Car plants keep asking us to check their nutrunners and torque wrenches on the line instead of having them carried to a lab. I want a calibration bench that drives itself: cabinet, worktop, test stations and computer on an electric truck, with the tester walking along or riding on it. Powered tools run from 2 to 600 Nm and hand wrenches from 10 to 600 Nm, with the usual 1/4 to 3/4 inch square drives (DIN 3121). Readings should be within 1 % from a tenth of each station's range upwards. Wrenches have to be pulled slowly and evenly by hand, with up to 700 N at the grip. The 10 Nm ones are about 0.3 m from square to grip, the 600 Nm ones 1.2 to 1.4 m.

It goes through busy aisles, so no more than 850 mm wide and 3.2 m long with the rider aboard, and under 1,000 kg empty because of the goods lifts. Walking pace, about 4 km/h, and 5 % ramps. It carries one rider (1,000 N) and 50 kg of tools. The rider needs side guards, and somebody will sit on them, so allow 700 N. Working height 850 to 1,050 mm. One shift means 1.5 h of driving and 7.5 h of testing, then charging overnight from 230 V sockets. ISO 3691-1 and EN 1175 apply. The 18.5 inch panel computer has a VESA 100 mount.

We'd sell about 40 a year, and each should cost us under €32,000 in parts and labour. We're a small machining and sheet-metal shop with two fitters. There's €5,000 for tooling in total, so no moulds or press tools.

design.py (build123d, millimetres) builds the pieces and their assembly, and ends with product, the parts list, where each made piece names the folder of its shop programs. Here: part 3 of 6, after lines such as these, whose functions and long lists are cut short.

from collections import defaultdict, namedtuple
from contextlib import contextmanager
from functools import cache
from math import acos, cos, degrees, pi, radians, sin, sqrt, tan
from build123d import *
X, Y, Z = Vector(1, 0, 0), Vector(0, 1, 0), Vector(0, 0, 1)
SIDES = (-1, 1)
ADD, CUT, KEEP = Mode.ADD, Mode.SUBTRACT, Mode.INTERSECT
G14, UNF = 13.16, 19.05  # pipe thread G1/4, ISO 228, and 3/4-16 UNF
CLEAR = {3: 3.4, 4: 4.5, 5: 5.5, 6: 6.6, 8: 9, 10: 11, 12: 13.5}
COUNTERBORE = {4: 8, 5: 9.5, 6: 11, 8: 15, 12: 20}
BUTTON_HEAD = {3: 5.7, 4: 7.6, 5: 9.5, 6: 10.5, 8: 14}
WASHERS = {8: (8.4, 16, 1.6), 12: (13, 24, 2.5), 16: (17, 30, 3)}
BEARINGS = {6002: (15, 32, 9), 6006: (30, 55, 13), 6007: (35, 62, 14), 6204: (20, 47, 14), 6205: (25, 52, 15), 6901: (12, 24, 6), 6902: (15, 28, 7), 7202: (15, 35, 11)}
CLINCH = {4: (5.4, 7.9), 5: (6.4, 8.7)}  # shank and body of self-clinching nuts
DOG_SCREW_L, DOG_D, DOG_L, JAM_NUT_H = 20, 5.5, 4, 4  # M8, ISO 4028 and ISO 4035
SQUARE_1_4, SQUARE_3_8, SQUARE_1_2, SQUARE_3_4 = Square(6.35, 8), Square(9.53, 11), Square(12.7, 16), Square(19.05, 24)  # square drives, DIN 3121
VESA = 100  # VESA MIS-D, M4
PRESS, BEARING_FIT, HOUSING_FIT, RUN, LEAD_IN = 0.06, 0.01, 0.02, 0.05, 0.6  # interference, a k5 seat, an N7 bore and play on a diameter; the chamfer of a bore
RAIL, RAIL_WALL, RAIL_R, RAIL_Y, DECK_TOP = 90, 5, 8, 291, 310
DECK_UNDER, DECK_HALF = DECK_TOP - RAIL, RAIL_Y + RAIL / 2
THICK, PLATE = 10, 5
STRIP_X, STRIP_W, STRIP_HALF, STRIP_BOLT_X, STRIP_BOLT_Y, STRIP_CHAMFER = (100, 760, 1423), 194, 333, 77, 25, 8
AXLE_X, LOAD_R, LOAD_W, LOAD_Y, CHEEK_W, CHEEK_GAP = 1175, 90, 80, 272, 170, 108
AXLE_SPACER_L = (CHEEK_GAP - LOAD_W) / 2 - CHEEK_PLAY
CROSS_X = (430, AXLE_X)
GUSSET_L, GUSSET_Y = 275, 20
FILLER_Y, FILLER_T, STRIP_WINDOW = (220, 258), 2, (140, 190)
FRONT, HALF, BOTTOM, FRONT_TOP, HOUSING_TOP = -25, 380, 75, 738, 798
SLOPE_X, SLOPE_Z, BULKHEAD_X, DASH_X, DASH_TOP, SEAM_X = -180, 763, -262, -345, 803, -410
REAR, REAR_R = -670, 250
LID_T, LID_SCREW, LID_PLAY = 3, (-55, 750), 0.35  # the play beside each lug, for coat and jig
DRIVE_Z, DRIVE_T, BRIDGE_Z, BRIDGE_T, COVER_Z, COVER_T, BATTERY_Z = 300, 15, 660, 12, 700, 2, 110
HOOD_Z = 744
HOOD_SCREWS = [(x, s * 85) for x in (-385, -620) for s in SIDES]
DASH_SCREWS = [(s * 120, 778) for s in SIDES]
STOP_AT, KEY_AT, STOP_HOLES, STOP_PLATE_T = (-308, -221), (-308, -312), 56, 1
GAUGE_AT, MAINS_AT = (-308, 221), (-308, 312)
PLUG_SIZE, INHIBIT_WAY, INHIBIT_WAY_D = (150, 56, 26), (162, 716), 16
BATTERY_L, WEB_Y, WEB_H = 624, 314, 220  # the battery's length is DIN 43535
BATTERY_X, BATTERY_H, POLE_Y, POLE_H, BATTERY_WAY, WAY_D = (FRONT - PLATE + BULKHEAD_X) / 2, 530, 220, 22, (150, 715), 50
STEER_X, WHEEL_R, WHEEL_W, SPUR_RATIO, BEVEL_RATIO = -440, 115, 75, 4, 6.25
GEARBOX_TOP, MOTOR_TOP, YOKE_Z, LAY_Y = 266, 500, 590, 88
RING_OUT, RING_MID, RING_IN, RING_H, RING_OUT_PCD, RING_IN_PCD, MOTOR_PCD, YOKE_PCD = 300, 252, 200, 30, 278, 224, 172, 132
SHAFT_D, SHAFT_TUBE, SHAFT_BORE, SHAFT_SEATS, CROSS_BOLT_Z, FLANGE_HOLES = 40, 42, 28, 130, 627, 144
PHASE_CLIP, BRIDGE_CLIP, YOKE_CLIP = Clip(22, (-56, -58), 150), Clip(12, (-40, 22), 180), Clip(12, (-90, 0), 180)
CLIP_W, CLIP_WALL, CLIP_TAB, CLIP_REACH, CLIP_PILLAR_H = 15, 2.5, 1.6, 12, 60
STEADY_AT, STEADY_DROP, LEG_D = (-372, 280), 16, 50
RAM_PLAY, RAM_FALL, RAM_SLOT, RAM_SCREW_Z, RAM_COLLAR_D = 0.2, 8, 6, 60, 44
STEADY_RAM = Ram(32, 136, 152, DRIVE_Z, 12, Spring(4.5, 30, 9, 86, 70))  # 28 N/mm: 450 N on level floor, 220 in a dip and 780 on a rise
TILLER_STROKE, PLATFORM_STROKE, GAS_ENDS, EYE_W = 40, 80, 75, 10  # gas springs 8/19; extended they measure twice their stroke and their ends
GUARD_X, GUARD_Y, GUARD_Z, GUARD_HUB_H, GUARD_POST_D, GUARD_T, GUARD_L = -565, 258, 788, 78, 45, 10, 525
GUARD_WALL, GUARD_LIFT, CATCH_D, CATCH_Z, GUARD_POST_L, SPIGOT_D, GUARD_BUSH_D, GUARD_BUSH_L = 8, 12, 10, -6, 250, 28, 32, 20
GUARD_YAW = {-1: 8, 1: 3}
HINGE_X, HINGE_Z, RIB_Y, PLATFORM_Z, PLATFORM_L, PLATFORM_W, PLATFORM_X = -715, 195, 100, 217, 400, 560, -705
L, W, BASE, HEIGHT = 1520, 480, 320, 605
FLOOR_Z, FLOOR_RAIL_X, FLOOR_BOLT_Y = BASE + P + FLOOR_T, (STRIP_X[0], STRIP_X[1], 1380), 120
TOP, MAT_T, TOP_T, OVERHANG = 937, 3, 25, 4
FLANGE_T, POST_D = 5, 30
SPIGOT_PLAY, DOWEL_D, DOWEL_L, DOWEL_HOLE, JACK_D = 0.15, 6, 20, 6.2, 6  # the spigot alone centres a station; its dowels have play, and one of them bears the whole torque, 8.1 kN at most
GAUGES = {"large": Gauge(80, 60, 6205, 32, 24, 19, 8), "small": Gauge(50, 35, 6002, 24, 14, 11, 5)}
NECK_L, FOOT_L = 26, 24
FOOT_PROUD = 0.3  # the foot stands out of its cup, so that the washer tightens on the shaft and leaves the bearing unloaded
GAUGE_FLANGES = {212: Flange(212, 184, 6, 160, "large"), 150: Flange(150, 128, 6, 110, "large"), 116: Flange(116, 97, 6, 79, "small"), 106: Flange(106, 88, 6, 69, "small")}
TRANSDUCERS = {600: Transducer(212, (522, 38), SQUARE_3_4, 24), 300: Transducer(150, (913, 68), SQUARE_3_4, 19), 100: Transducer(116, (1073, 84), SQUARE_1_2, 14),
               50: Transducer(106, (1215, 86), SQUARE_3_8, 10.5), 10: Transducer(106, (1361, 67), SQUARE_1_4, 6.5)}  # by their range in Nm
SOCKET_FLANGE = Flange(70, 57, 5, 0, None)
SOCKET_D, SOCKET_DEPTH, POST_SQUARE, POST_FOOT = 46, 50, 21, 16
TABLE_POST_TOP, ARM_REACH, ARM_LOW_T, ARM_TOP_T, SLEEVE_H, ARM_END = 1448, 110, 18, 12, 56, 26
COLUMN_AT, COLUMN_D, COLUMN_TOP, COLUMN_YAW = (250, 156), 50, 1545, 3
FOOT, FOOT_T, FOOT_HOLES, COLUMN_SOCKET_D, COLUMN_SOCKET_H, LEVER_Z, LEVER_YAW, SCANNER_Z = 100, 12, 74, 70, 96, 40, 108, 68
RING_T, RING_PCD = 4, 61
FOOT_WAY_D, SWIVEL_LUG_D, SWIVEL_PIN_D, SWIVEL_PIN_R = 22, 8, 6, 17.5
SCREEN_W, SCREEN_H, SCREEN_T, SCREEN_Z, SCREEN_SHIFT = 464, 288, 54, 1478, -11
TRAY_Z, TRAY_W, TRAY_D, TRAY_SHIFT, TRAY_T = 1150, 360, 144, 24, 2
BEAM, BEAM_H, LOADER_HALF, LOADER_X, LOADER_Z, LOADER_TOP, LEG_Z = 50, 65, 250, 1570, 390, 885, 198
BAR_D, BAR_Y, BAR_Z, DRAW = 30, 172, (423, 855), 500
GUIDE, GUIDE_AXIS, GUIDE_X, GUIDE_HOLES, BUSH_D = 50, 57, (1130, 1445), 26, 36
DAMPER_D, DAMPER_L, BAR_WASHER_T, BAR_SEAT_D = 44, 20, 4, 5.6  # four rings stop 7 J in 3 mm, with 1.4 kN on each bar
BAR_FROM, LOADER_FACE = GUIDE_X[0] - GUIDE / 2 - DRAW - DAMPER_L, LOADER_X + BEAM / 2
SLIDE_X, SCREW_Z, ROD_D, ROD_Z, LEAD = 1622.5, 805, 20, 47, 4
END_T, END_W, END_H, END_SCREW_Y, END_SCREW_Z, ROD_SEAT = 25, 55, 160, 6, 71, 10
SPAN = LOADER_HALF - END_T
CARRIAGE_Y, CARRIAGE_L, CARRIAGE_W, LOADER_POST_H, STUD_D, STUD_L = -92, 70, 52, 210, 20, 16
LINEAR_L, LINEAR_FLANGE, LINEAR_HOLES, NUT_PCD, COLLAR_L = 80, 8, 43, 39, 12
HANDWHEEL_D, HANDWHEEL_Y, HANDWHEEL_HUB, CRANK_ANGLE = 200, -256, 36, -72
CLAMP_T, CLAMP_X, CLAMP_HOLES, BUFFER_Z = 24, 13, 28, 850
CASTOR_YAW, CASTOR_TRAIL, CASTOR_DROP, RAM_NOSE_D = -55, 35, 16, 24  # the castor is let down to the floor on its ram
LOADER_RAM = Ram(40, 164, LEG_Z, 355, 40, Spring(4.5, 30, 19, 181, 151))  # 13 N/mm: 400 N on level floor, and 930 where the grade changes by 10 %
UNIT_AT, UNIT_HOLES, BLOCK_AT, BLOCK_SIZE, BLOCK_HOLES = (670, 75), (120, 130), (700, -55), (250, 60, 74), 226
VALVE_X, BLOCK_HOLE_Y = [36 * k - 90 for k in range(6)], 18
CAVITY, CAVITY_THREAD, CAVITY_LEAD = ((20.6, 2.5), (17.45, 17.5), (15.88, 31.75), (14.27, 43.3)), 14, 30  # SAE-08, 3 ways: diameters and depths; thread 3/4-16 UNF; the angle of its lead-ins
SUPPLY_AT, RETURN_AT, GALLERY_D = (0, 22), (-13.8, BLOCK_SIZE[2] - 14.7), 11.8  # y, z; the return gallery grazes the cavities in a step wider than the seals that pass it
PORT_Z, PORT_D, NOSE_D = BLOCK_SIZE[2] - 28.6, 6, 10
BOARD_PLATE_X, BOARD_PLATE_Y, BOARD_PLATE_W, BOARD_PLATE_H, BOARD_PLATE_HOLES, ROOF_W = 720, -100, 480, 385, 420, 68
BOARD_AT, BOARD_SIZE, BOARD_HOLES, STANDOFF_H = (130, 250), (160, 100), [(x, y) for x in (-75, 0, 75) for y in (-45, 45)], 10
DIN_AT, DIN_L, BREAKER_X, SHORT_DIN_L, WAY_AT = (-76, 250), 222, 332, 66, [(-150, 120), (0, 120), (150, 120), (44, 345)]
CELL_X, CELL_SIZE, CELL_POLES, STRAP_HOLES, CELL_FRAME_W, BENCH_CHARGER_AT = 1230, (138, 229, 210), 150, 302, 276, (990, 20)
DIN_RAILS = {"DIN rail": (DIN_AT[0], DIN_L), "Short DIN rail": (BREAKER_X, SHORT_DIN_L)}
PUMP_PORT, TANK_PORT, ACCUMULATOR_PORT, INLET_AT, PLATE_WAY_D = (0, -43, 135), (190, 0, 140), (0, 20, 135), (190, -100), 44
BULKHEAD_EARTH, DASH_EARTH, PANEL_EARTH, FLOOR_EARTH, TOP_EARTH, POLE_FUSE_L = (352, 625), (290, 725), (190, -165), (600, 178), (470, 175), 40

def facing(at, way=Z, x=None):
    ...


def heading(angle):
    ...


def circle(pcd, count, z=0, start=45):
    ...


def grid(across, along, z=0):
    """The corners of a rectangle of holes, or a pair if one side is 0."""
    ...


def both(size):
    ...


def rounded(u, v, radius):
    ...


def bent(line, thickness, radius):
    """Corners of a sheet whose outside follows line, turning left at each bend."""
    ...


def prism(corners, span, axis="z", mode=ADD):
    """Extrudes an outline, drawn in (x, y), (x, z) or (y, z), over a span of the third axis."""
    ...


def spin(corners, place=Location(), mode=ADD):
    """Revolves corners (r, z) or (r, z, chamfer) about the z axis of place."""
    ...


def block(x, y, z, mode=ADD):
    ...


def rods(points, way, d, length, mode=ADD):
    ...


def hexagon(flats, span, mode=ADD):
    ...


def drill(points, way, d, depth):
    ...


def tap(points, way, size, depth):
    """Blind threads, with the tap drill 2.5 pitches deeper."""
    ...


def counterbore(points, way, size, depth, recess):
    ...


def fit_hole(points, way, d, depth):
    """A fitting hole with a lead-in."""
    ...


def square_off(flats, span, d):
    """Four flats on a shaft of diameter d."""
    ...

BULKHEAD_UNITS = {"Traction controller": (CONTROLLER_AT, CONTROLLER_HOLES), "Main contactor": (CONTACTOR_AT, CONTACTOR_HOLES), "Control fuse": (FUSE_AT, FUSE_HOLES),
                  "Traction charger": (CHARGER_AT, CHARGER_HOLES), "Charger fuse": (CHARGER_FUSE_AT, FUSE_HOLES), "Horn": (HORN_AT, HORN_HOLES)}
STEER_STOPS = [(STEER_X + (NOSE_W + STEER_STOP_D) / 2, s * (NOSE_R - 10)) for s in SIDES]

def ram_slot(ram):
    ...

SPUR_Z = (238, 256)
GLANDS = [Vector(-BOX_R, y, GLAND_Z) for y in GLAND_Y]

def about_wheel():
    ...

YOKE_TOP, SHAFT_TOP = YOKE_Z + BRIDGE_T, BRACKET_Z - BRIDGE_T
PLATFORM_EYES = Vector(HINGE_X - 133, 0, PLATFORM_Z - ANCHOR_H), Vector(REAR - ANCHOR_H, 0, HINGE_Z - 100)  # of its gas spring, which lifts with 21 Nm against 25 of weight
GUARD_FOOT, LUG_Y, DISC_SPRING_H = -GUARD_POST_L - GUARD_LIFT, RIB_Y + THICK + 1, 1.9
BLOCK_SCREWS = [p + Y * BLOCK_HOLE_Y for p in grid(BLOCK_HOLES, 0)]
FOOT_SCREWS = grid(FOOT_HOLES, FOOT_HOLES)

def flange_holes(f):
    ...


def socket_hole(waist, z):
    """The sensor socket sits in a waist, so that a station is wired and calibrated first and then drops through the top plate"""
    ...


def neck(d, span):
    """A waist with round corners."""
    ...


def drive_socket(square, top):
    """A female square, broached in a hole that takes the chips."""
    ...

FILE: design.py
@cache
def make_hose_elbow():  # G1/4, swivelling
    with BuildPart() as part:
        hexagon(19, (0, 8))
        spin([(0, -10), (G14 / 2, -10, 1), (G14 / 2, 0), (7, 0), (7, 22, 1), (0, 22)])
        rods([(0, 0, 15)], X, 12, 24)
        drill([(0, 0, -10)], Z, 5, 27)
        drill([(0, 0, 15)], X, 4, 24)
    return part.part


@cache
def make_sensor_socket():  # M8 round connector, IEC 61076-2-104
    with BuildPart() as part:
        spin([(0, -3.5), (4, -3.5, 0.3), (4, 0), (5, 0), (5, 8, 0.5), (0, 8)])
    return part.part


# ======== Static transducers, sockets and reaction posts
def gauge_of(rating):
    return GAUGES[GAUGE_FLANGES[TRANSDUCERS[rating].flange].size]


def gauge_levels(g):
    """Under the head, bearing top, bearing seat, foot top and foot end."""
    head = FLANGE_T - g.head
    seat = head - 2 - BEARINGS[g.bearing][2]
    return head, head - 2, seat, seat - NECK_L, seat - NECK_L - FOOT_L


@cache
def make_transducer_cup(d):
    f = GAUGE_FLANGES[d]
    g = GAUGES[f.size]
    outside = BEARINGS[g.bearing][1]
    head, top, seat, foot, end = gauge_levels(g)
    r = (g.body - SPIGOT_PLAY) / 2
    with BuildPart() as part:
        spin([(outside / 2, FLANGE_T, 1), (d / 2, FLANGE_T, 0.5), (d / 2, 0), (r, 0), (r, seat - 4, 1), (g.waist / 2, seat - 4), (g.waist / 2, end, 1),
              (g.foot / 2, end), (g.foot / 2, foot), (outside / 2 - 3, foot), (outside / 2 - 3, seat), (outside / 2, seat)])
        block(both(g.foot), both(g.foot), (end, foot), CUT)
        flange_holes(f)
        socket_hole(g.waist, seat - NECK_L / 2)
    return part.part


def shaft_necks(rating):
    """The lesser ranges of a size are waisted under their gauges."""
    d, (head, top, seat, foot, end) = TRANSDUCERS[rating].neck, gauge_levels(gauge_of(rating))
    return [(d, (foot + 3, seat - 3))] if d < gauge_of(rating).shank else []


@cache
def make_torsion_shaft(rating, blank=False):
    g = gauge_of(rating)
    bore, outside, width = BEARINGS[g.bearing]
    head, top, seat, foot, end = gauge_levels(g)
    r, tip = (bore + BEARING_FIT) / 2, end - FOOT_PROUD
    with BuildPart() as part:
        spin([(0, tip), (g.shank / 2, tip, 0.5), (g.shank / 2, seat), (r, seat), (r, top), (r + 2.5, top), (r + 2.5, head), (outside / 2 - 1, head), (outside / 2 - 1, FLANGE_T, 1), (0, FLANGE_T)])
        drive_socket(TRANSDUCERS[rating].square, FLANGE_T)
        for d, span in () if blank else shaft_necks(rating):
            neck(d, span)
        square_off(g.foot - RUN, (tip, foot), g.shank)
        tap([(0, 0, tip)], Z, g.screw, 14)
    return part.part


SOCKET_FLOOR = (-SOCKET_DEPTH - POST_FOOT, -SOCKET_DEPTH)
POST_SEAT = TOP + SOCKET_FLOOR[0]


@cache
def make_post_socket():
    """The square in its floor, keeps the post from turning."""
    r, bore, square = (SOCKET_D - RUN) / 2, POST_D / 2 + 0.05, POST_SQUARE + 0.1
    with BuildPart() as part:
        spin([(bore, FLANGE_T, 1), (SOCKET_FLANGE.d / 2, FLANGE_T, 0.5), (SOCKET_FLANGE.d / 2, 0), (r, 0), (r, SOCKET_FLOOR[0], 1), (square / 2, SOCKET_FLOOR[0]), (square / 2, SOCKET_FLOOR[1]), (bore, SOCKET_FLOOR[1])])
        block(both(square), both(square), SOCKET_FLOOR, CUT)
        flange_holes(SOCKET_FLANGE)
    return part.part


@cache
def make_table_post():
    length = TABLE_POST_TOP - POST_SEAT
    with BuildPart() as part:
        spin([(0, 0), (POST_D / 2, 0, 1), (POST_D / 2, length, 1), (0, length)])
        square_off(POST_SQUARE, (0, POST_FOOT), POST_D)
    return part.part


@cache
def make_pin(length, d=POST_D):
    with BuildPart() as part:
        spin([(0, 0), (d / 2, 0, 1), (d / 2, length, 1), (0, length)])
    return part.part


@cache
def make_loader_post():
    r = STUD_D / 2
    with BuildPart() as part:
        spin([(0, -STUD_L), (r, -STUD_L, 1), (r, -3), (r - 1.1, -3), (r - 1.1, 0), (POST_D / 2, 0), (POST_D / 2, LOADER_POST_H, 1), (0, LOADER_POST_H)])
        drive_socket(SQUARE_1_2, LOADER_POST_H)  # for the torque wrench that tightens the post with 120 Nm
    return part.part


@cache
def make_arm_bar(thickness, screw):
    with BuildPart() as part:
        with BuildSketch():
            SlotCenterPoint(((ARM_REACH + 20 - ARM_END) / 2, 0), (ARM_REACH, 0), 40)
        extrude(amount=thickness)
        fit_hole([(0, 0, 0)], Z, POST_D + 0.1, thickness)
        fit_hole([(ARM_REACH, 0, 0)], Z, POST_D - PRESS, thickness)
        drill([(-ARM_END, 0, thickness / 2)], X, screw, ARM_END)
    return part.part


@cache
def make_star_knob(d, across):
    """z = 0 is the tip of its stud."""
    with BuildPart() as part:
        spin([(0, 0), (d / 2, 0, 0.6), (d / 2, 14), (d, 14), (d + 1, 19), (across / 2, 20), (across / 2, 32, 2), (0, 33)])
        drill(circle(across + 5, 7, 18), Z, 9, 16)
    return part.part


@cache
def make_clamp_lever(stud):
    """An adjustable hand lever, M8; z = 0 is the tip of its stud."""
    with BuildPart() as part:
        spin([(0, 0), (4, 0, 0.6), (4, stud), (6.5, stud), (6.5, stud + 14), (9, stud + 16), (9, stud + 38, 2), (0, stud + 38)])
        prism([(0, stud + 22), (62, stud + 42), (72, stud + 40, 3), (72, stud + 50, 3), (0, stud + 37)], both(10), "y")
    return part.part


# ======== Column
@cache
def make_column_foot():
    with BuildPart() as part:
        prism(rounded(both(FOOT), both(FOOT), 10), (0, FOOT_T))
        drill([(0, 0, 0)], Z, FOOT_WAY_D, FOOT_T)
        drill([(0, -SWIVEL_PIN_R, 0)], Z, SWIVEL_PIN_D, FOOT_T)
        drill(FOOT_SCREWS, Z, CLEAR[8], FOOT_T)
    return part.part


@cache
def make_column_socket():
    r, bore = COLUMN_SOCKET_D / 2, COLUMN_D / 2 + 0.3
    with BuildPart() as part:
        spin([(bore, 0), (r, 0), (r, COLUMN_SOCKET_H, 0.5), (bore, COLUMN_SOCKET_H, 0.5)])
        drill([heading(LEVER_YAW) * r + Z * LEVER_Z], -heading(LEVER_YAW), 8, 12)
        drill([(r, 0, SCANNER_Z)], -X, 6, 12)
        tap(circle(RING_PCD, 4, COLUMN_SOCKET_H), -Z, 4, 10)
    return part.part


@cache
def make_column_ring():
    with BuildPart() as part:
        spin([(COLUMN_D / 2 + 0.1, 0, 0.5), (COLUMN_SOCKET_D / 2 + 1, 0), (COLUMN_SOCKET_D / 2 + 1, RING_T, 0.5), (COLUMN_D / 2 + 0.1, RING_T, 0.5)])
        drill(circle(RING_PCD, 4), Z, CLEAR[4], RING_T)
    return part.part


COLUMN_Z = TOP + FOOT_T
COLUMN_WAY_Z, COLUMN_WAY_D, SCREEN_BACK = 1395, 20, 18


@cache
def make_column():
    with BuildPart() as part:
        rods([(0, 0, 0)], Z, COLUMN_D, COLUMN_TOP - COLUMN_Z)
        drill([(0, 0, 0)], Z, COLUMN_D - 6, COLUMN_TOP - COLUMN_Z)
        drill([(COLUMN_D / 2, 0, COLUMN_WAY_Z - COLUMN_Z)], -X, COLUMN_WAY_D, COLUMN_D / 2)  # cable way
    return part.part


SWIVEL_LUG_R = (COLUMN_D - 6 - SWIVEL_LUG_D) / 2
SWIVEL = round(180 - degrees(acos((SWIVEL_LUG_R**2 + SWIVEL_PIN_R**2 - (SWIVEL_LUG_D + SWIVEL_PIN_D) ** 2 / 4) / (2 * SWIVEL_LUG_R * SWIVEL_PIN_R))) - 0.1, 1)


@cache
def make_swivel_lug():  # ends the column's turn, which spares its cables
    with BuildPart() as part:
        rods([(0, 0, 0)], Z, SWIVEL_LUG_D, 20)
    return part.part


@cache
def make_column_cap():
    with BuildPart() as part:
        rods([(0, 0, 0)], Z, COLUMN_D - 2, TRAY_T)
    return part.part


@cache
def make_screen_plate():
    with BuildPart() as part:
        prism([(-40, -158, 5), (40, -158, 5), (40, -85), (62, -62), (62, 62, 8), (-62, 62, 8), (-62, -62), (-40, -85)], (0, PLATE))
        drill(grid(VESA, VESA), Z, CLEAR[4], PLATE)
    return part.part


@cache
def make_panel_pc(piece):
    """An 18.5 inch panel computer; origin at the middle of its VESA face, z toward the viewer."""
    x, y = [SCREEN_SHIFT + u for u in both(SCREEN_W)], both(SCREEN_H)
    glass = lambda room: ([SCREEN_SHIFT + u for u in both(410 + 2 * room)], both(230 + 2 * room))
    with BuildPart() as part:
        if piece == "case":
            prism(rounded(x, y, 8), (SCREEN_BACK, SCREEN_T - 6))
            prism(rounded((-180, 164), both(210), 20), (0, SCREEN_BACK))
            drill(grid(VESA, VESA), Z, 4, 10)
        elif piece == "bezel":
            prism(rounded(x, y, 8), (SCREEN_T - 6, SCREEN_T))
            block(*glass(1.5), (SCREEN_T - 3, SCREEN_T), CUT)
            for k in range(3):  # keys
                prism(rounded([x[1] - 22 - 32 * k + u for u in both(14)], [y[0] + 14 + v for v in both(6)], 2), (SCREEN_T - 0.6, SCREEN_T), mode=CUT)
            for u in (-118, -88):  # aerials
                spin([(0, 0), (6, 0), (6, 25), (3.5, 90, 1), (0, 90)], facing((u, y[1], SCREEN_T - 22), Y))
                block((u - 6, u + 6), (y[1], y[1] + 2), (SCREEN_T - 22, SCREEN_T - 3))
                block((u - 6, u + 6), (y[1] - 1, y[1] + 1), (SCREEN_T - 6, SCREEN_T - 3))
        elif piece == "gasket":  # foam tape under the rim of the glass
            block(*glass(0), (SCREEN_T - 3, SCREEN_T - 2))
            block(*glass(-6), (SCREEN_T - 3, SCREEN_T - 2), CUT)
        else:
            block(*glass(0), (SCREEN_T - 2, SCREEN_T - 0.5))
    return part.part


@cache
def make_screen_corner():
    with BuildPart() as part:
        prism([(1.5, 1.5, 9.5), (-20, 1.5), (-20, 0), (0, 0, 8), (0, -20), (1.5, -20)], (0, SCREEN_T - 6 - SCREEN_BACK))
    return part.part


@cache
def make_tray_arm():
    with BuildPart() as part:
        prism([(36, 36, 35), (-36, 36, 35), (-36, -30), (-30, -150, 10), (80, -150, 10), (36, -30)], (0, PLATE))
        drill([(0, 0, 0)], Z, COLUMN_D + 0.1, PLATE)
    return part.part


TRAY_BACK = -COLUMN_D / 2 - 5


@cache
def make_keyboard_tray():
    front = TRAY_BACK - TRAY_D
    with BuildPart() as part:
        prism(bent([(front, 13), (front, 0), (TRAY_BACK, 0), (TRAY_BACK, 13)], TRAY_T, TRAY_T), [TRAY_SHIFT + u for u in both(TRAY_W)], "x")
    return part.part


@cache
def make_tray_stop():  # keeps the keyboard on when the truck brakes
    with BuildPart() as part:
        block(both(TRAY_D - 24), (0, 8), (0, TRAY_T))
    return part.part


@cache
def make_keyboard():
    with BuildPart() as part:
        prism(rounded(both(TRAY_W - 6), both(TRAY_D - 9), 3), (0, 29))
        prism(rounded((-80, 130), both(90), 3), (27.5, 29), mode=CUT)
    return part.part


@cache
def make_scanner():
    """Hand scanner in its holster; origin at the holster's screw, x away from the column."""
    with BuildPart() as part:
        prism([(-60, 46, 6), (-14, 32), (20, 24, 8), (20, -20, 6), (-22, -32, 6), (-42, 0)], (4, 46), "x")
        block((0, 4), both(24), both(40))
        spin([(0, -62), (15, -62, 3), (15, -54), (12, -50), (13, 0), (0, 0)], Pos(28, -36, -4))
        drill([(0, 0, 0)], X, CLEAR[6], 6)
        drill([(6, 0, 0)], X, COUNTERBORE[6], 50)
    return part.part


# ======== Wrench loader
UPRIGHT_Y, UPRIGHT_Z = LOADER_HALF - BEAM / 2, (LOADER_Z + BEAM_H, LOADER_TOP - BEAM_H)
END_Y = LOADER_HALF - END_T / 2


@cache
def make_loader_beam(upper):
    """z = 0 meets the uprights; the lower beam lies upside down."""
    bar = BAR_Z[1] - UPRIGHT_Z[1] if upper else UPRIGHT_Z[0] - BAR_Z[0]
    with BuildPart() as part:
        block(both(BEAM), both(2 * LOADER_HALF), (0, BEAM_H))
        fit_hole([(-BEAM / 2, s * BAR_Y, bar) for s in SIDES], X, BAR_D + RUN, BEAM)
        drill([(0, s * BAR_Y, BEAM_H) for s in SIDES], -Z, 8, BEAM_H - bar)
        counterbore([(0, s * UPRIGHT_Y, BEAM_H) for s in SIDES], -Z, 12, BEAM_H, 15)
        if upper:
            tap([(BEAM / 2, s * END_Y + t * END_SCREW_Y, SCREW_Z + END_SCREW_Z - UPRIGHT_Z[1]) for s in SIDES for t in SIDES], -X, 5, 10)
        else:
            counterbore([(0, 0, 0)], Z, 12, BEAM_H, 15)
    return part.part


@cache
def make_loader_upright():
    length = UPRIGHT_Z[1] - UPRIGHT_Z[0]
    with BuildPart() as part:
        block(both(BEAM), both(BEAM), (0, length))
        tap([(0, 0, 0)], Z, 12, 25)
        tap([(0, 0, length)], -Z, 12, 25)
        tap([(BEAM / 2, s * (END_Y - UPRIGHT_Y + t * END_SCREW_Y), SCREW_Z - END_SCREW_Z - UPRIGHT_Z[0]) for s in SIDES for t in SIDES], -X, 5, 10)
    return part.part


@cache
def make_loader_leg():
    with BuildPart() as part:
        block(both(BEAM), both(BEAM), (0, LOADER_Z - LEG_Z))
        fit_hole([(0, 0, 0)], Z, LOADER_RAM.bore, LOADER_RAM.roof - LEG_Z)  # for the castor's ram and its dog screw
        drill([(-BEAM / 2, 0, RAM_SCREW_Z)], X, 8, BEAM / 2)
        tap([(0, 0, LOADER_Z - LEG_Z)], -Z, 12, 25)
    return part.part


@cache
def make_loader_ram():
    """Greased, and hollow for its long spring; its rim bottoms on the roof of the leg's bore."""
    ram = LOADER_RAM
    r, shoulder, top = (ram.bore - RAM_PLAY) / 2, ram.leg - ram.seat, ram.roof - ram.rise - ram.seat
    with BuildPart() as part:
        spin([(0, 0), (RAM_NOSE_D / 2, 0, 0.5), (RAM_NOSE_D / 2, shoulder), (r, shoulder, 0.5), (r, top, 0.5), (0, top)])
        tap([(0, 0, 0)], Z, 16, 21)
        drill([(0, 0, top)], -Z, ram.spring.outer + 1, ram.spring.fitted - ram.rise)
        extrude(ram_slot(ram), DOG_L + 2, dir=X, mode=CUT)
    return part.part


@cache
def make_draw_bar():
    length = LOADER_FACE - BAR_FROM
    with BuildPart() as part:
        spin([(0, 0), (BAR_D / 2, 0, 1), (BAR_D / 2, length, 1), (0, length)])
        tap([(0, 0, 0)], Z, 12, 24)
        drill([(0, 0, length)], -Z, 4, 3)  # centre hole
        drill([(0, BAR_D / 2, length - BEAM / 2)], -Y, BAR_SEAT_D, DOG_L - 0.5)  # a dog point seats here and pins the bar to its beam
    return part.part


@cache
def make_bar_guide():
    with BuildPart() as part:
        block(both(GUIDE), both(GUIDE), (0, GUIDE_AXIS + GUIDE / 2))
        fit_hole([(GUIDE / 2, 0, GUIDE_AXIS)], -X, BUSH_D, GUIDE)
        tap(grid(GUIDE_HOLES, 0), Z, 8, 18)
    return part.part


HANDLE_HOLES = 2 * ROD_Z


@cache
def make_end_plate():
    """z = 0 is its inner face, and the origin lies on the lead screw."""
    bore, outside, width = BEARINGS[7202]
    with BuildPart() as part:
        block(both(END_W), both(END_H), (0, END_T))
        fit_hole([(0, 0, 0)], Z, outside - HOUSING_FIT, width)
        drill([(0, 0, 0)], Z, 25, END_T)
        fit_hole(grid(0, 2 * ROD_Z), Z, ROD_D + RUN, ROD_SEAT)
        counterbore(grid(0, 2 * ROD_Z, END_T), -Z, 8, END_T, 9)
        counterbore([(END_W / 2, s * END_SCREW_Z, END_T / 2 + t * END_SCREW_Y) for s in SIDES for t in SIDES], -X, 5, END_W, 8)
        tap([(END_W / 2, s * ROD_Z, END_T / 2) for s in SIDES], -X, 6, 11)
    return part.part


@cache
def make_guide_rod():
    length = 2 * (SPAN + ROD_SEAT)
    with BuildPart() as part:
        spin([(0, 0), (ROD_D / 2, 0, 1), (ROD_D / 2, length, 1), (0, length)])
        tap([(0, 0, 0)], Z, 8, 18)
        tap([(0, 0, length)], -Z, 8, 18)
    return part.part


LINEAR_SCREWS = circle(LINEAR_HOLES, 4)


@cache
def make_carriage():
    """z = 0 is the face toward the handwheel, y is up."""
    with BuildPart() as part:
        block(both(CARRIAGE_W), both(END_H), (-CARRIAGE_L, 0))
        fit_hole(grid(0, 2 * ROD_Z), -Z, 32, CARRIAGE_L)
        drill([(0, 0, 0)], -Z, 30.2, CARRIAGE_L)
        tap([c + p for c in grid(0, 2 * ROD_Z) for p in LINEAR_SCREWS] + circle(NUT_PCD, 2, start=0), -Z, 5, 12)
        drill([(0, END_H / 2, -CARRIAGE_L / 2)], -Y, STUD_D, END_H / 2 - ROD_Z)
    return part.part


@cache
def make_linear_bearing():  # a plain bush: the 700 N, at the top of the post, press its ends with 4.5 MPa
    with BuildPart() as part:
        with BuildSketch():
            Circle(27)
            Rectangle(42, 42, mode=KEEP)
        extrude(amount=LINEAR_FLANGE)
        rods([(0, 0, LINEAR_FLANGE)], -Z, 31.98, LINEAR_L)
        drill([(0, 0, LINEAR_FLANGE)], -Z, ROD_D + RUN, LINEAR_L)
        counterbore([p + Z * LINEAR_FLANGE for p in LINEAR_SCREWS], -Z, 5, LINEAR_FLANGE, 5)
    return part.part


@cache
def make_lead_nut():  # Tr20 x 4
    with BuildPart() as part:
        spin([(10.05, -34), (15, -34), (15, 0), (24.5, 0), (24.5, 10), (10.05, 10)])
        block(both(60), both(42), (-34, 10), KEEP)
        drill(circle(NUT_PCD, 2, start=0), Z, CLEAR[5], 10)
    return part.part


KEY_SPAN = (-HANDWHEEL_Y + 6, -HANDWHEEL_Y + 26)


@cache
def make_lead_screw():
    """Tr20 x 4 with machined ends; z runs toward the handwheel."""
    end, seat = -HANDWHEEL_Y + HANDWHEEL_HUB - 1, (BEARINGS[7202][0] + BEARING_FIT) / 2
    thread = [(r, z + rise) for z in range(3 - SPAN, SPAN - LEAD, LEAD) for r, rise in ((10, 0), (7.75, 0.6), (7.75, 1.9), (10, 2.5))]
    with BuildPart() as part:
        spin([(0, -SPAN - 14), (seat, -SPAN - 14, 1), (seat, -SPAN), (10, -SPAN), *thread, (10, SPAN), (seat, SPAN), (seat, -HANDWHEEL_Y), (7, -HANDWHEEL_Y), (7, end, 0.5), (0, end)])
        block((4, 8), both(5), KEY_SPAN, CUT)
        drill([(0, 0, end)], -Z, 5, 14)
    return part.part


@cache
def make_key():  # DIN 6885, 5 x 5
    with BuildPart() as part:
        block((4, 9), both(5), KEY_SPAN)
    return part.part


RIM_R, RIM_Z = HANDWHEEL_D / 2 - 11, 32
CRANK_PIN = (RIM_R, 0, RIM_Z + 24)


@cache
def make_handwheel():
    """Three spokes; the crank stands on the one along x."""
    with BuildPart() as part:
        spin([(7, 0), (20, 0), (25, 12), (24, HANDWHEEL_HUB, 3), (7, HANDWHEEL_HUB)])
        with Locations((0, 0, RIM_Z)):
            Torus(RIM_R, 11)
        for angle in (0, 120, 240):
            with Locations(Rot(0, 0, angle) * Pos(53, 0, RIM_Z - 6) * Rot(0, -9, 0)):
                Box(70, 20, 10)
        rods([(RIM_R, 0, RIM_Z)], Z, 16, 15)
        block((RIM_R - 4, RIM_R + 4), both(6), (RIM_Z + 15, CRANK_PIN[2] + 4))
        block((0, 9.3), both(5), (0, HANDWHEEL_HUB), CUT)
    return part.part


@cache
def make_crank_handle():
    """Origin on its knuckle; folded, it lies along -y."""
    with BuildPart() as part:
        spin([(0, -8), (8, -8, 2), (8, 14), (10, 18), (12, 70), (11, 96, 4), (0, 96)], facing((0, 0, 0), -Y))
        block(both(8.2), (-5.2, 9), both(20), CUT)
    return part.part


@cache
def make_pull_handle():
    half = HANDLE_HOLES / 2
    with BuildPart() as part:
        prism([(-half - 11, 0), (-half + 9, 0), (-half + 9, 34, 8), (half - 9, 34, 8), (half - 9, 0), (half + 11, 0), (half + 11, 50, 18), (-half - 11, 50, 18)], both(22), "y")
        drill(grid(HANDLE_HOLES, 0), Z, CLEAR[6], 7)
        drill(grid(HANDLE_HOLES, 0, 7), Z, COUNTERBORE[6], 50)
    return part.part


@cache
def make_clamp_block():
    with BuildPart() as part:
        block((0, CLAMP_T), both(50), both(34))
        counterbore([(CLAMP_T, s * CLAMP_HOLES / 2, 0) for s in SIDES], -X, 6, CLAMP_T, 9)
        drill([(CLAMP_X, 0, -17)], Z, 8, 34)
    return part.part


@cache
def make_buffer():
    with BuildPart() as part:
        spin([(3.3, 0), (14, 0), (14, LOADER_X - BEAM / 2 - L, 2), (5.5, LOADER_X - BEAM / 2 - L), (5.5, 10), (3.3, 10)])
    return part.part


# ======== Hydraulics and bench electrics
@cache
def make_power_unit():
    with BuildPart() as part:
        prism(rounded(both(UNIT_HOLES[0] + 20), both(UNIT_HOLES[1] + 16), 5), (0, 6))
        block(both(60), both(110), (6, 135))
        rods([(-30, 0, 75)], -X, 114, 150)
        prism(rounded(both(120), (15, 140), 20), (30, 200), "x")
        drill(grid(*UNIT_HOLES), Z, CLEAR[6], 6)
        drill([ACCUMULATOR_PORT, PUMP_PORT, TANK_PORT], -Z, G14, 12)
    return part.part


@cache
def make_accumulator():
    with BuildPart() as part:
        spin([(0, -10), (G14 / 2, -10, 1), (G14 / 2, 0), (15, 0), (15, 25), (0, 25)])
        with Locations((0, 0, 68)):
            Sphere(52)
        rods([(0, 0, 115)], Z, 24, 16)
    return part.part


def cavity_section():
    """From the block's top face down; a cone leads each seal into its bore."""
    corners = [(0, 0), (CAVITY[0][0] / 2, 0)]
    for (d, depth), (below, _) in zip(CAVITY, CAVITY[1:]):
        corners += [(d / 2, -depth), (below / 2, -depth - (d - below) / 2 / tan(radians(CAVITY_LEAD)))]
    return [*corners, (CAVITY[-1][0] / 2, -CAVITY[-1][1]), (0, -CAVITY[-1][1])]


@cache
def make_valve_block():
    """Six cavities, each with a side port of its own (2), on a gallery under their noses (1) and a return gallery (3).
    The first holds the reducing valve: the pump's line enters at 2, and the controlled pressure leaves at 1 for the sensor and the five selectors.
    A selector joins its brake, at 2, to 1 when it is energised and to 3 at rest."""
    length, width, height = BLOCK_SIZE
    tops, ports = [(x, 0, height) for x in VALVE_X], [(x, width / 2, PORT_Z) for x in VALVE_X]
    with BuildPart() as part:
        block(both(length), both(width), (0, height))
        for at in tops:
            spin(cavity_section(), Pos(at), CUT)
        drill(tops, -Z, UNF, CAVITY_THREAD)
        drill(tops, -Z, NOSE_D, height - SUPPLY_AT[1])
        drill([(-length / 2, *at) for at in (SUPPLY_AT, RETURN_AT)], X, GALLERY_D, length)
        for s in SIDES:
            drill([(s * length / 2, *at) for at in (SUPPLY_AT, RETURN_AT)], -X * s, G14, 12)
        drill(ports, -Y, G14, 12)
        drill(ports, -Y, GALLERY_D, 17)
        drill(ports, -Y, PORT_D, width / 2)
        drill(BLOCK_SCREWS, Z, CLEAR[6], height)
    return part.part


@cache
def make_cartridge_valve(coil):  # SAE-08, 3 ways
    middle, nose = ((d - 0.04) / 2 for d, _ in CAVITY[2:])
    with BuildPart() as part:
        hexagon(22, (0, 10))
        spin([(0, -41), (nose, -41, 0.5), (nose, -33.5), (6, -33.5), (6, -25), (middle, -25, 0.5), (middle, -19.5), (6.5, -19.5), (6.5, -11), (UNF / 2, -11), (UNF / 2, 0),
              (8, 0), (8, 10), (16.5, 10), (16.5, 10 + coil), (0, 10 + coil)])
    return part.part


@cache
def make_port_plug(sensor):
    with BuildPart() as part:
        hexagon(22 if sensor else 19, (0, 8))
        spin([(0, -10), (G14 / 2, -10, 1), (G14 / 2, 0), *([(10.5, 0), (10.5, 50, 1), (0, 50)] if sensor else [(0, 0)])])
    return part.part


@cache
def make_board_plate():
    """Stands on its foot; z = 0 is the floor and y = 0 the face that carries the electrics. Its roof keeps oil off them, and its tab puts the breakers behind the door."""
    with BuildPart() as part:
        prism(bent([(-34, 0), (3, 0), (3, BOARD_PLATE_H), (-ROOF_W, BOARD_PLATE_H)], 3, 3), both(BOARD_PLATE_W), "x")
        block((0, BREAKER_X + SHORT_DIN_L / 2 + 3), (0, 3), [DIN_AT[1] + v for v in both(90)])
        drill([p - Y * 20 for p in grid(BOARD_PLATE_HOLES, 0)], Z, CLEAR[6], 3)
        drill([(BOARD_AT[0] + u, 0, BOARD_AT[1] + v) for u, v in BOARD_HOLES], Y, 3, 3)
        drill([(x + p.X, 0, DIN_AT[1]) for x, length in DIN_RAILS.values() for p in din_holes(length)], Y, CLINCH[4][0], 3)
        drill([(x, 0, z) for x, z in WAY_AT], Y, PLATE_WAY_D, 3)
        drill([(FLOOR_RAIL_X[1] - BOARD_PLATE_X, -FLOOR_BOLT_Y - BOARD_PLATE_Y, 0)], Z, 16, 3)
    return part.part


def din_holes(length, z=0):
    return grid(length - 16, 0, z)


@cache
def make_board_pillar():
    with BuildPart() as part:
        hexagon(5.5, (0, STANDOFF_H))
        rods([(0, 0, 0)], -Z, 3, 5)
        drill([(0, 0, STANDOFF_H)], -Z, 3, 7)
    return part.part


@cache
def make_driver_board():
    with BuildPart() as part:
        block(both(BOARD_SIZE[0]), both(BOARD_SIZE[1]), (0, 1.6))
        drill(BOARD_HOLES, Z, 3.2, 1.6)
    return part.part


@cache
def make_din_rail(length):  # EN 60715, 35 x 7.5
    with BuildPart() as part:
        prism([(-13.5, 0), (13.5, 0), (13.5, 6.5), (17.5, 6.5), (17.5, 7.5), (12.5, 7.5), (12.5, 1), (-12.5, 1), (-12.5, 7.5), (-17.5, 7.5), (-17.5, 6.5), (-13.5, 6.5)], both(length), "x")
        drill(din_holes(length), Z, CLEAR[4], 1)
    return part.part


@cache
def make_din_module(width):
    with BuildPart() as part:
        prism([(-45, 2), (-17.5, 2), (-17.5, 7.5), (17.5, 7.5), (17.5, 2), (45, 2), (45, 48), (23, 48), (23, 68), (-23, 68), (-23, 48), (-45, 48)], both(width), "x")
    return part.part


@cache
def make_bench_battery():
    with BuildPart() as part:
        prism(rounded(both(CELL_SIZE[0]), both(CELL_SIZE[1]), 6), (0, CELL_SIZE[2]))
        rods(grid(0, CELL_POLES, CELL_SIZE[2]), Z, 16, 8)
    return part.part


@cache
def make_battery_strap():
    with BuildPart() as part:
        prism(rounded(both(STRAP_HOLES + 24), both(40), 5), (0, PLATE))
        drill(grid(STRAP_HOLES, 0), Z, CLEAR[6], PLATE)
    return part.part


@cache
def make_battery_frame():
    with BuildPart() as part:
        prism(rounded(both(STRAP_HOLES + 24), both(CELL_FRAME_W), 8), (0, PLATE))
        prism(rounded(both(2 * CELL_SIZE[0] + 1), both(CELL_SIZE[1] + 1), 5), (0, PLATE), mode=CUT)
        drill(grid(STRAP_HOLES, 0), Z, CLEAR[6], PLATE)
        drill([(FLOOR_RAIL_X[2] - CELL_X, s * FLOOR_BOLT_Y, 0) for s in SIDES], Z, BUTTON_HEAD[8] + 2, PLATE)  # room for the heads of two floor screws
    return part.part


STRAP_PILLAR_H = CELL_SIZE[2] - PLATE


@cache
def make_strap_pillar():
    with BuildPart() as part:
        hexagon(13, (0, STRAP_PILLAR_H))
        rods([(0, 0, 0)], -Z, 6, 12)
        drill([(0, 0, STRAP_PILLAR_H)], -Z, 6, 16)
    return part.part


# ======== Assembly plan: where each copy lies, on which body, and how it comes in
PLACES, BODIES, JOINS, STEPS = defaultdict(list), defaultdict(list, chassis=[]), [], [[]]
JOINTS, STOPS, SPRINGS, LOOPS = [], [], [], []
# Screws in tapped holes and the brake cylinders' threads are set with medium thread-locker


def copy(piece, place, body):
    PLACES[piece].append(place)
    BODIES[body].append(f"{piece}-{len(PLACES[piece])}")
    return BODIES[body][-1]


def step(names, way, travel):
    """way: a direction, a list of moves from the place outward, or further words of the step."""
    how = {"from": way, "travel": travel} if isinstance(way, Vector) else {"path": way} if isinstance(way, list) else way
    STEPS[-1].append({"put": names, **how})


def put(piece, place, way=Z, travel=300, body="chassis", **joins):
    """One copy, joined to others: weld=[...], press=[...] and so on."""
    name = copy(piece, place, body)
    step([name], way, travel)
    JOINS.extend([name, other, kind] for kind, others in joins.items() for other in others)
    return name


def put_unit(parts, way, travel=300):
    """The parts of one bought unit, each (piece, place, body)."""
    names = [copy(*part) for part in parts]
    step(names, way, travel)
    return names


def axis_of(place):
    return Plane(place).z_dir


def fasten(piece, points, way, base=Location(), body="chassis", travel=None, out=()):
    """Screws, nuts or washers on the points of base, their heads toward way. out: further moves to the outside."""
    places = [base * facing(p, way) for p in points]
    names = [copy(piece, place, body) for place in places]
    travel = travel or 12 + int(piece.rpartition("x")[2] if " screw " in piece else 20)
    step(names, [axis_of(places[0]) * travel, *out] if out else axis_of(places[0]), travel)
    return names

@contextmanager
def group(name, way, travel=300):
    STEPS.append([])
    yield
    steps = STEPS.pop()
    STEPS[-1].append({"group": name, "steps": steps})
    step(["@" + name], way, travel)


def joint(name, kind, on, at, axis, **more):
    JOINTS.append({"name": name, "type": kind, "on": on, "moves": name, "at": Vector(at), "axis": Vector(axis), **more})


def stop(name, at, first, second):
    STOPS.append({"joint": name, "at": at, "between": [first, second]})


def point(place, *at):
    return (place * Pos(*at)).position


def upright(x, y, z):
    """For a plate drawn in (x, z); it is thick toward -y."""
    return facing((x, y, z), -Y, X)


def bearing(number, place, way, inner_body, outer_body, travel=120):
    return put_unit([(f"Bearing {number} inner", place, inner_body), (f"Bearing {number} outer", place, outer_body)], way, travel)


def castor(kind, name, at, yaw, radius, trail, on, ram, pieces, leg):
    """pieces: the names of its ram and its spring."""
    turned, seat, lift = Pos(*at) * Rot(0, 0, yaw), Pos(*at, ram.seat), name + " ram"
    axle, ends = turned * facing((trail, 0, radius), Y), [Vector(*at, ram.roof - z) for z in (ram.spring.fitted, 0)]
    spring = put(pieces[1], Pos(ends[0]), -Z, 180, lift)
    with group(name, -Z, 140):
        plunger = put(pieces[0], seat, body=lift)
        put_unit([(f"{kind} stem", seat, lift), (f"{kind} fork", turned, name), (f"{kind} wheel", axle, name + " wheel")], -Z, 60)
    level = Pos(*at, ram.leg + RAM_SCREW_Z)
    screw = fasten("Dog screw M8x20", [(DOG_L - RAM_PLAY - ram.bore / 2, 0, 0)], -X, level, on)[0]
    fasten("Jam nut M8", [(-LEG_D / 2, 0, 0)], -X, level, on)
    SPRINGS.append({"copy": spring, "from": [lift, ends[0]], "to": [on, ends[1]]})
    joint(lift, "slide", on, seat.position, Z, range=[-RAM_FALL, ram.rise], holds_by="load")  # it runs out where the floor dips
    stop(lift, -RAM_FALL, plunger, screw)
    stop(lift, ram.rise, plunger, leg)
    joint(name, "hinge", lift, seat.position, Z)
    joint(name + " wheel", "hinge", name, axle.position, axis_of(axle))


def spring_anchors(at, up, host, body):
    """Two lugs, welded to their host on both sides of a gas spring's eye."""
    return [put("Spring anchor", facing(Vector(at) + Y * (s * (EYE_W + PLATE + 0.6) + PLATE) / 2, -Y, up.cross(-Y)), up, 60, body, weld=[host]) for s in SIDES]


def gas_spring(pieces, name, head, foot, on, stroke, way):
    """Its rod, which points down so that the seal stays wet, swings on the second body, and its tube's eye closes the loop on the first."""
    line = Vector(foot) - Vector(head)
    place = facing(head, line, Y.cross(line))
    joint(name + " rod", "hinge", on[1], foot, Y)
    joint(name, "slide", name + " rod", foot, line.normalized(), range=[round(line.length - length, 1) for length in (2 * stroke + GAS_ENDS, stroke + GAS_ENDS)])
    LOOPS.append({"between": [name, on[0]], "at": Vector(head), "axis": Y})
    put_unit([(pieces + " tube", place, name), (pieces + " rod", place * Pos(0, 0, line.length), name + " rod")], way, 100)


def eye_pin(at, body, lugs):
    put("Hardened pin 8x20", facing(Vector(at) - Y * 10, Y), -Y, 60, body, press=lugs)


def hammer_nut(at, way, along, body="chassis"):
    """Dropped into the slot and turned a quarter."""
    put("Hammer nut", facing(at, way, along), {"turn": {"at": Vector(at), "axis": way, "angle": 90}, "from": way, "travel": 20}, body=body)


def set_in(piece, points, way, host, how, base=Location()):
    """Clinch nuts and dowels are pressed in, and rivet nuts crimped."""
    JOINS.extend([name, host, how] for name in fasten(piece, points, way, base, travel=25))


def plan_chassis():
    """The welded frame of truck and deck."""
    housing = put("Housing", Location())
    floor = put("Battery floor", Pos(0, 0, BATTERY_Z - THICK), Z, 800, weld=[housing])
    webs = [put("Bay web", upright(0, s * (WEB_Y + PLATE / 2) + PLATE / 2, BATTERY_Z), -X, weld=[housing, floor]) for s in SIDES]
    bulkhead = put("Bulkhead", facing((BULKHEAD_X - PLATE, 0, 0), X, Y), -X, weld=[housing, floor, *webs])
    with group("drive plate", -X, 500):
        plate = put("Drive plate", Pos(0, 0, DRIVE_Z), weld=[housing, bulkhead])
        for s in SIDES:
            put("Castor leg", Pos(STEADY_AT[0], s * STEADY_AT[1], STEADY_RAM.leg), -Z, weld=[plate])
        ribs = [put("Skirt rib", upright(REAR + PLATE, s * (RIB_Y + THICK / 2) + THICK / 2, DRIVE_Z), -Z, weld=[plate]) for s in SIDES]
    skirt = put("Skirt", Location(), -X, weld=[housing, plate, *ribs])
    with group("bridge", -X, 500):
        bridge = put("Bridge", Pos(0, 0, BRIDGE_Z), weld=[housing, bulkhead])
        for at in STEER_STOPS:
            put("Steering stop", Pos(*at, YOKE_Z), -Z, weld=[bridge])
        for s in SIDES:
            put("Guard post", Pos(GUARD_X, s * GUARD_Y, GUARD_Z - GUARD_POST_L) * Rot(0, 0, GUARD_YAW[s] + 90), weld=[bridge])
    for s in SIDES:
        put("Platform lug", upright(HINGE_X, s * LUG_Y + THICK / 2, HINGE_Z), -X, weld=[skirt])
    spring_anchors(PLATFORM_EYES[1], -X, skirt, "chassis")
    with group("deck", X):
        rails = [put("Deck rail", facing((FRONT, -RAIL_Y, DECK_TOP - RAIL / 2), X, Z), weld=[housing])]
        members = [put("Cross member", facing((x, RAIL / 2 - RAIL_Y, DECK_TOP - RAIL / 2), Y, Z), Y, weld=rails) for x in CROSS_X]
        rails.append(put("Deck rail", facing((FRONT, RAIL_Y, DECK_TOP - RAIL / 2), X, Z), Y, weld=[housing, *members]))
        put("Deck end", facing((L - PLATE, 0, DECK_TOP - RAIL / 2), X, Y), X, weld=rails)
        for s, rail in zip(SIDES, rails):
            for t, under in ((1, rail), (-1, members[1])):
                put("Wheel cheek", upright(AXLE_X, s * (LOAD_Y + t * (CHEEK_GAP + THICK) / 2) + THICK / 2, LOAD_R), -Z, weld=[under])
            for t in SIDES:
                put("Gusset", upright(FRONT, s * RAIL_Y + t * GUSSET_Y + THICK / 2, DECK_UNDER), -Z, weld=[rail, housing])
            for x0, x1 in zip(STRIP_X, STRIP_X[1:]):
                put("Deck filler", Pos((x0 + x1) / 2, s * sum(FILLER_Y) / 2, DECK_TOP), Z, 50, weld=[rail])


def plan_wheels():
    width = BEARINGS[6204][2]
    for k, (s, name) in enumerate(zip(SIDES, ("near wheel", "far wheel")), 1):
        hub = facing((AXLE_X, s * LOAD_Y, LOAD_R), -Y * s)
        with group(name, -Z, 200):
            core = put_unit([("Load wheel core", hub, name), ("Load tyre", hub * Pos(0, 0, -LOAD_W / 2), name)], Z)[0]
            JOINS.append([bearing(6204, hub * Pos(0, 0, -LOAD_W / 2), Y * s, "chassis", name)[1], core, "press"])
            put("Wheel spacer", hub * Pos(0, 0, width - LOAD_W / 2), -Y * s, 100)
            JOINS.append([bearing(6204, hub * Pos(0, 0, LOAD_W / 2 - width), -Y * s, "chassis", name)[1], core, "press"])
            for t, z in ((1, -LOAD_W / 2 - AXLE_SPACER_L), (-1, LOAD_W / 2)):
                put("Axle spacer", hub * Pos(0, 0, z), Y * s * t, 40)
        put("Wheel axle", hub * Pos(0, 0, -CHEEK_GAP / 2 - THICK), Y * s, 180)
        fasten("Washer M16", [(0, 0, CHEEK_GAP / 2 + THICK)], Z, hub)
        fasten("Lock nut M16", [(0, 0, CHEEK_GAP / 2 + THICK + WASHERS[16][2])], Z, hub)
        joint(name, "hinge", "chassis", hub.position, Y)
        castor("Steady castor", name.split()[0] + " castor", (STEADY_AT[0], s * STEADY_AT[1]), 0, 50, 28, "chassis", STEADY_RAM, ("Castor ram", "Castor spring"), f"Castor leg-{k}")


def clip_seat(clip):
    """Two clips hang under the bridge, and one on a pillar under the yoke's nose."""
    return facing(Vector(*clip.screw, YOKE_Z - CLIP_PILLAR_H if clip is YOKE_CLIP else BRIDGE_Z) + X * STEER_X, -Z, heading(clip.yaw))


def hang_clip(piece, clip, body):
    put(piece, clip_seat(clip), -Z, 20, body)
    fasten("Clip screw, thread lock", [Z * CLIP_TAB], Z, clip_seat(clip), body, 20)


def plan_drive():
    base = Pos(STEER_X, 0, 0)
    hub = base * about_wheel()
    hang_clip("Phase cable clip", PHASE_CLIP, "chassis")
    hang_clip("Control cable clip", BRIDGE_CLIP, "chassis")
    with group("drive unit", -Z, 700):
        put_unit([("Gearbox case", base, "steering"), ("Gearbox pinion", base, "motor rotor"), ("Gearbox layshaft", base * Pos(0, LAY_Y), "layshaft"), ("Gearbox output", hub, "drive wheel")], Z)
        put("Drive wheel", hub, -Y, 150, "drive wheel")
        fasten("Cap screw M10x25", circle(84, 5, -14), -Z, hub, "drive wheel")
        put_unit([("Slewing ring inner", base * Pos(0, 0, GEARBOX_TOP), "steering"), ("Slewing ring outer", base * Pos(0, 0, DRIVE_Z - RING_H), "chassis")], Z)
        fasten("Cap screw M8x30", circle(RING_IN_PCD, 6, GEARBOX_TOP + RING_H - 8.5, 0), Z, base, "steering")
        put_unit([("Motor stator", base, "steering"), ("Motor rotor", base, "motor rotor")], Z, 100)
        JOINS.append(["Motor rotor-1", "Gearbox pinion-1", "glue"])  # the key drives it, and retaining compound keeps it on
        fasten("Cap screw M8x20", circle(MOTOR_PCD, 4, GEARBOX_TOP + 12), Z, base, "steering")
        for at in GLANDS:
            put("Motor gland", base * facing(at, -X, Z), -X, 30, "steering")
        put_unit([("Brake rotor", base * Pos(0, 0, MOTOR_TOP + 8), "motor rotor"), ("Motor brake", base * Pos(0, 0, MOTOR_TOP), "steering")], Z, 60)
        fasten("Cap screw M5x55", circle(90, 3, MOTOR_TOP + 45, 0), Z, base, "steering")
        fasten("Yoke spacer", circle(YOKE_PCD, 4, MOTOR_TOP), Z, base, "steering", 100)
        with group("yoke", Z, 100):
            yoke = put("Yoke plate", base * Pos(0, 0, YOKE_Z), body="steering")
            put("Yoke hub", base * Pos(0, 0, YOKE_TOP), body="steering", weld=[yoke])
            put("Cable bush", base * facing((0, 0, YOKE_Z), -Z), -Z, 30, "steering", press=[yoke])
            fasten("Yoke pillar", [(*YOKE_CLIP.screw, YOKE_Z)], -Z, base, "steering")
            hang_clip("Control cable clip", YOKE_CLIP, "steering")
        fasten("Cap screw M8x120", circle(YOKE_PCD, 4, YOKE_TOP), Z, base, "steering")
    for s in SIDES:
        fasten("Cap screw M10x35", [p for p in circle(RING_OUT_PCD, 6, DRIVE_Z + DRIVE_T, 30) if p.Y * s > 0], Z, base, out=[Y * s * 120, -X * 450])
    on_bridge = base * Pos(0, 0, BRIDGE_Z + BRIDGE_T)
    put_unit([("Flange bearing", on_bridge, "chassis"), ("Bearing insert", on_bridge * Pos(0, 0, 2), "steering")], Z, 150)
    fasten("Washer M12", grid(0, FLANGE_HOLES, 15), Z, on_bridge)
    fasten("Cap screw M12x30", grid(0, FLANGE_HOLES, 15 + WASHERS[12][2]), Z, on_bridge)
    joint("steering", "hinge", "chassis", (STEER_X, 0, DRIVE_Z), Z, range=[-90, 90])
    stop("steering", 90, yoke, "Steering stop-1")
    stop("steering", -90, yoke, "Steering stop-2")
    joint("drive wheel", "hinge", "steering", hub.position, Y)
    joint("layshaft", "hinge", "steering", (STEER_X, LAY_Y, SPUR_Z[0]), Z)
    joint("motor rotor", "hinge", "steering", (STEER_X, 0, GEARBOX_TOP), Z)


def plan_truck_covers():
    for piece, (at, holes) in BULKHEAD_UNITS.items():
        seat = facing((BULKHEAD_X - PLATE, *at), -X, Y)
        put(piece, seat, [-X * 160, Y * 2 * at[0]])
        fasten("Button screw M5x10", grid(*holes, 5), Z, seat)
    for s in SIDES:
        put("Bulkhead grommet", facing((BULKHEAD_X - PLATE, s * BATTERY_WAY[0], BATTERY_WAY[1]), X), [X * 30, Z * 150])
    fasten("Earth screw", [(BULKHEAD_X - PLATE, *BULKHEAD_EARTH)], -X, travel=12)
    with group("dash", Z, 150):
        dash = put("Dash", Location())
        set_in("Clinch nut M5", [(BULKHEAD_X - PLATE - LID_T, *p) for p in DASH_SCREWS], -X, dash, "press")
        set_in("Clinch nut M5", [(DASH_X + LID_T, *DASH_EARTH)], X, dash, "press")
        fasten("Earth screw", [(DASH_X + LID_T + 2, *DASH_EARTH)], X, travel=12)
        seat = Pos(*STOP_AT, DASH_TOP)
        switch = put("Stop switch", seat * Pos(0, 0, -LID_T), -Z, 120)
        put("Stop plate", seat, Z, 30)
        fasten("Button screw M5x12", grid(0, STOP_HOLES, STOP_PLATE_T), Z, seat)
        button = put("Stop button", seat, Z, 60, "stop button")
        joint("stop button", "slide", "chassis", seat.position, -Z, range=[0, 9], holds_by=[switch, button])
        for piece, at in (("Truck key switch", KEY_AT), ("Battery gauge", GAUGE_AT), ("Charging inlet", MAINS_AT)):
            put(piece, Pos(*at, DASH_TOP), Z, 60)
            fasten("Panel nut M22", [(*at, DASH_TOP - LID_T)], -Z, travel=60)
    fasten("Button screw M5x12", [(BULKHEAD_X, *p) for p in DASH_SCREWS], X)
    battery = put("Traction battery", Pos(BATTERY_X, 0, BATTERY_Z), Z, 750, rests=["Battery floor-1"])
    put("Main fuse", Pos(BATTERY_X, -POLE_Y, BATTERY_Z + BATTERY_H) * Rot(0, 0, 90), Z, 200, clamp=[battery])
    put("Battery plug", Pos(BATTERY_X, 0, BATTERY_Z + BATTERY_H), Z, 200, rests=[battery])
    put("Cable bush", facing((FRONT, *INHIBIT_WAY), X), X, 20, press=["Housing-1"])
    with group("lid", Z, 100):
        lid = put("Lid", Location())
        for s in SIDES:
            put("Lid lug", upright(LID_SCREW[0], s * (HALF - PLATE - LID_PLAY - THICK / 2) + THICK / 2, LID_SCREW[1]), -Z, 50, weld=[lid])
    for s in SIDES:
        fasten("Button screw M8x16", [(LID_SCREW[0], s * HALF, LID_SCREW[1])], Y * s)
    fasten("Hood pillar", [(*p, BRIDGE_Z + BRIDGE_T) for p in HOOD_SCREWS], Z)
    with group("top cover", Z, 200):
        cover = put("Top cover", Pos(0, 0, HOOD_Z - COVER_T))
        put("Cover rim", Pos(0, 0, COVER_Z), -Z, 50, weld=[cover])
    fasten("Wide washer M6", [(*p, HOOD_Z) for p in HOOD_SCREWS], Z)
    fasten("Button screw M6x16", [(*p, HOOD_Z + 2) for p in HOOD_SCREWS], Z)
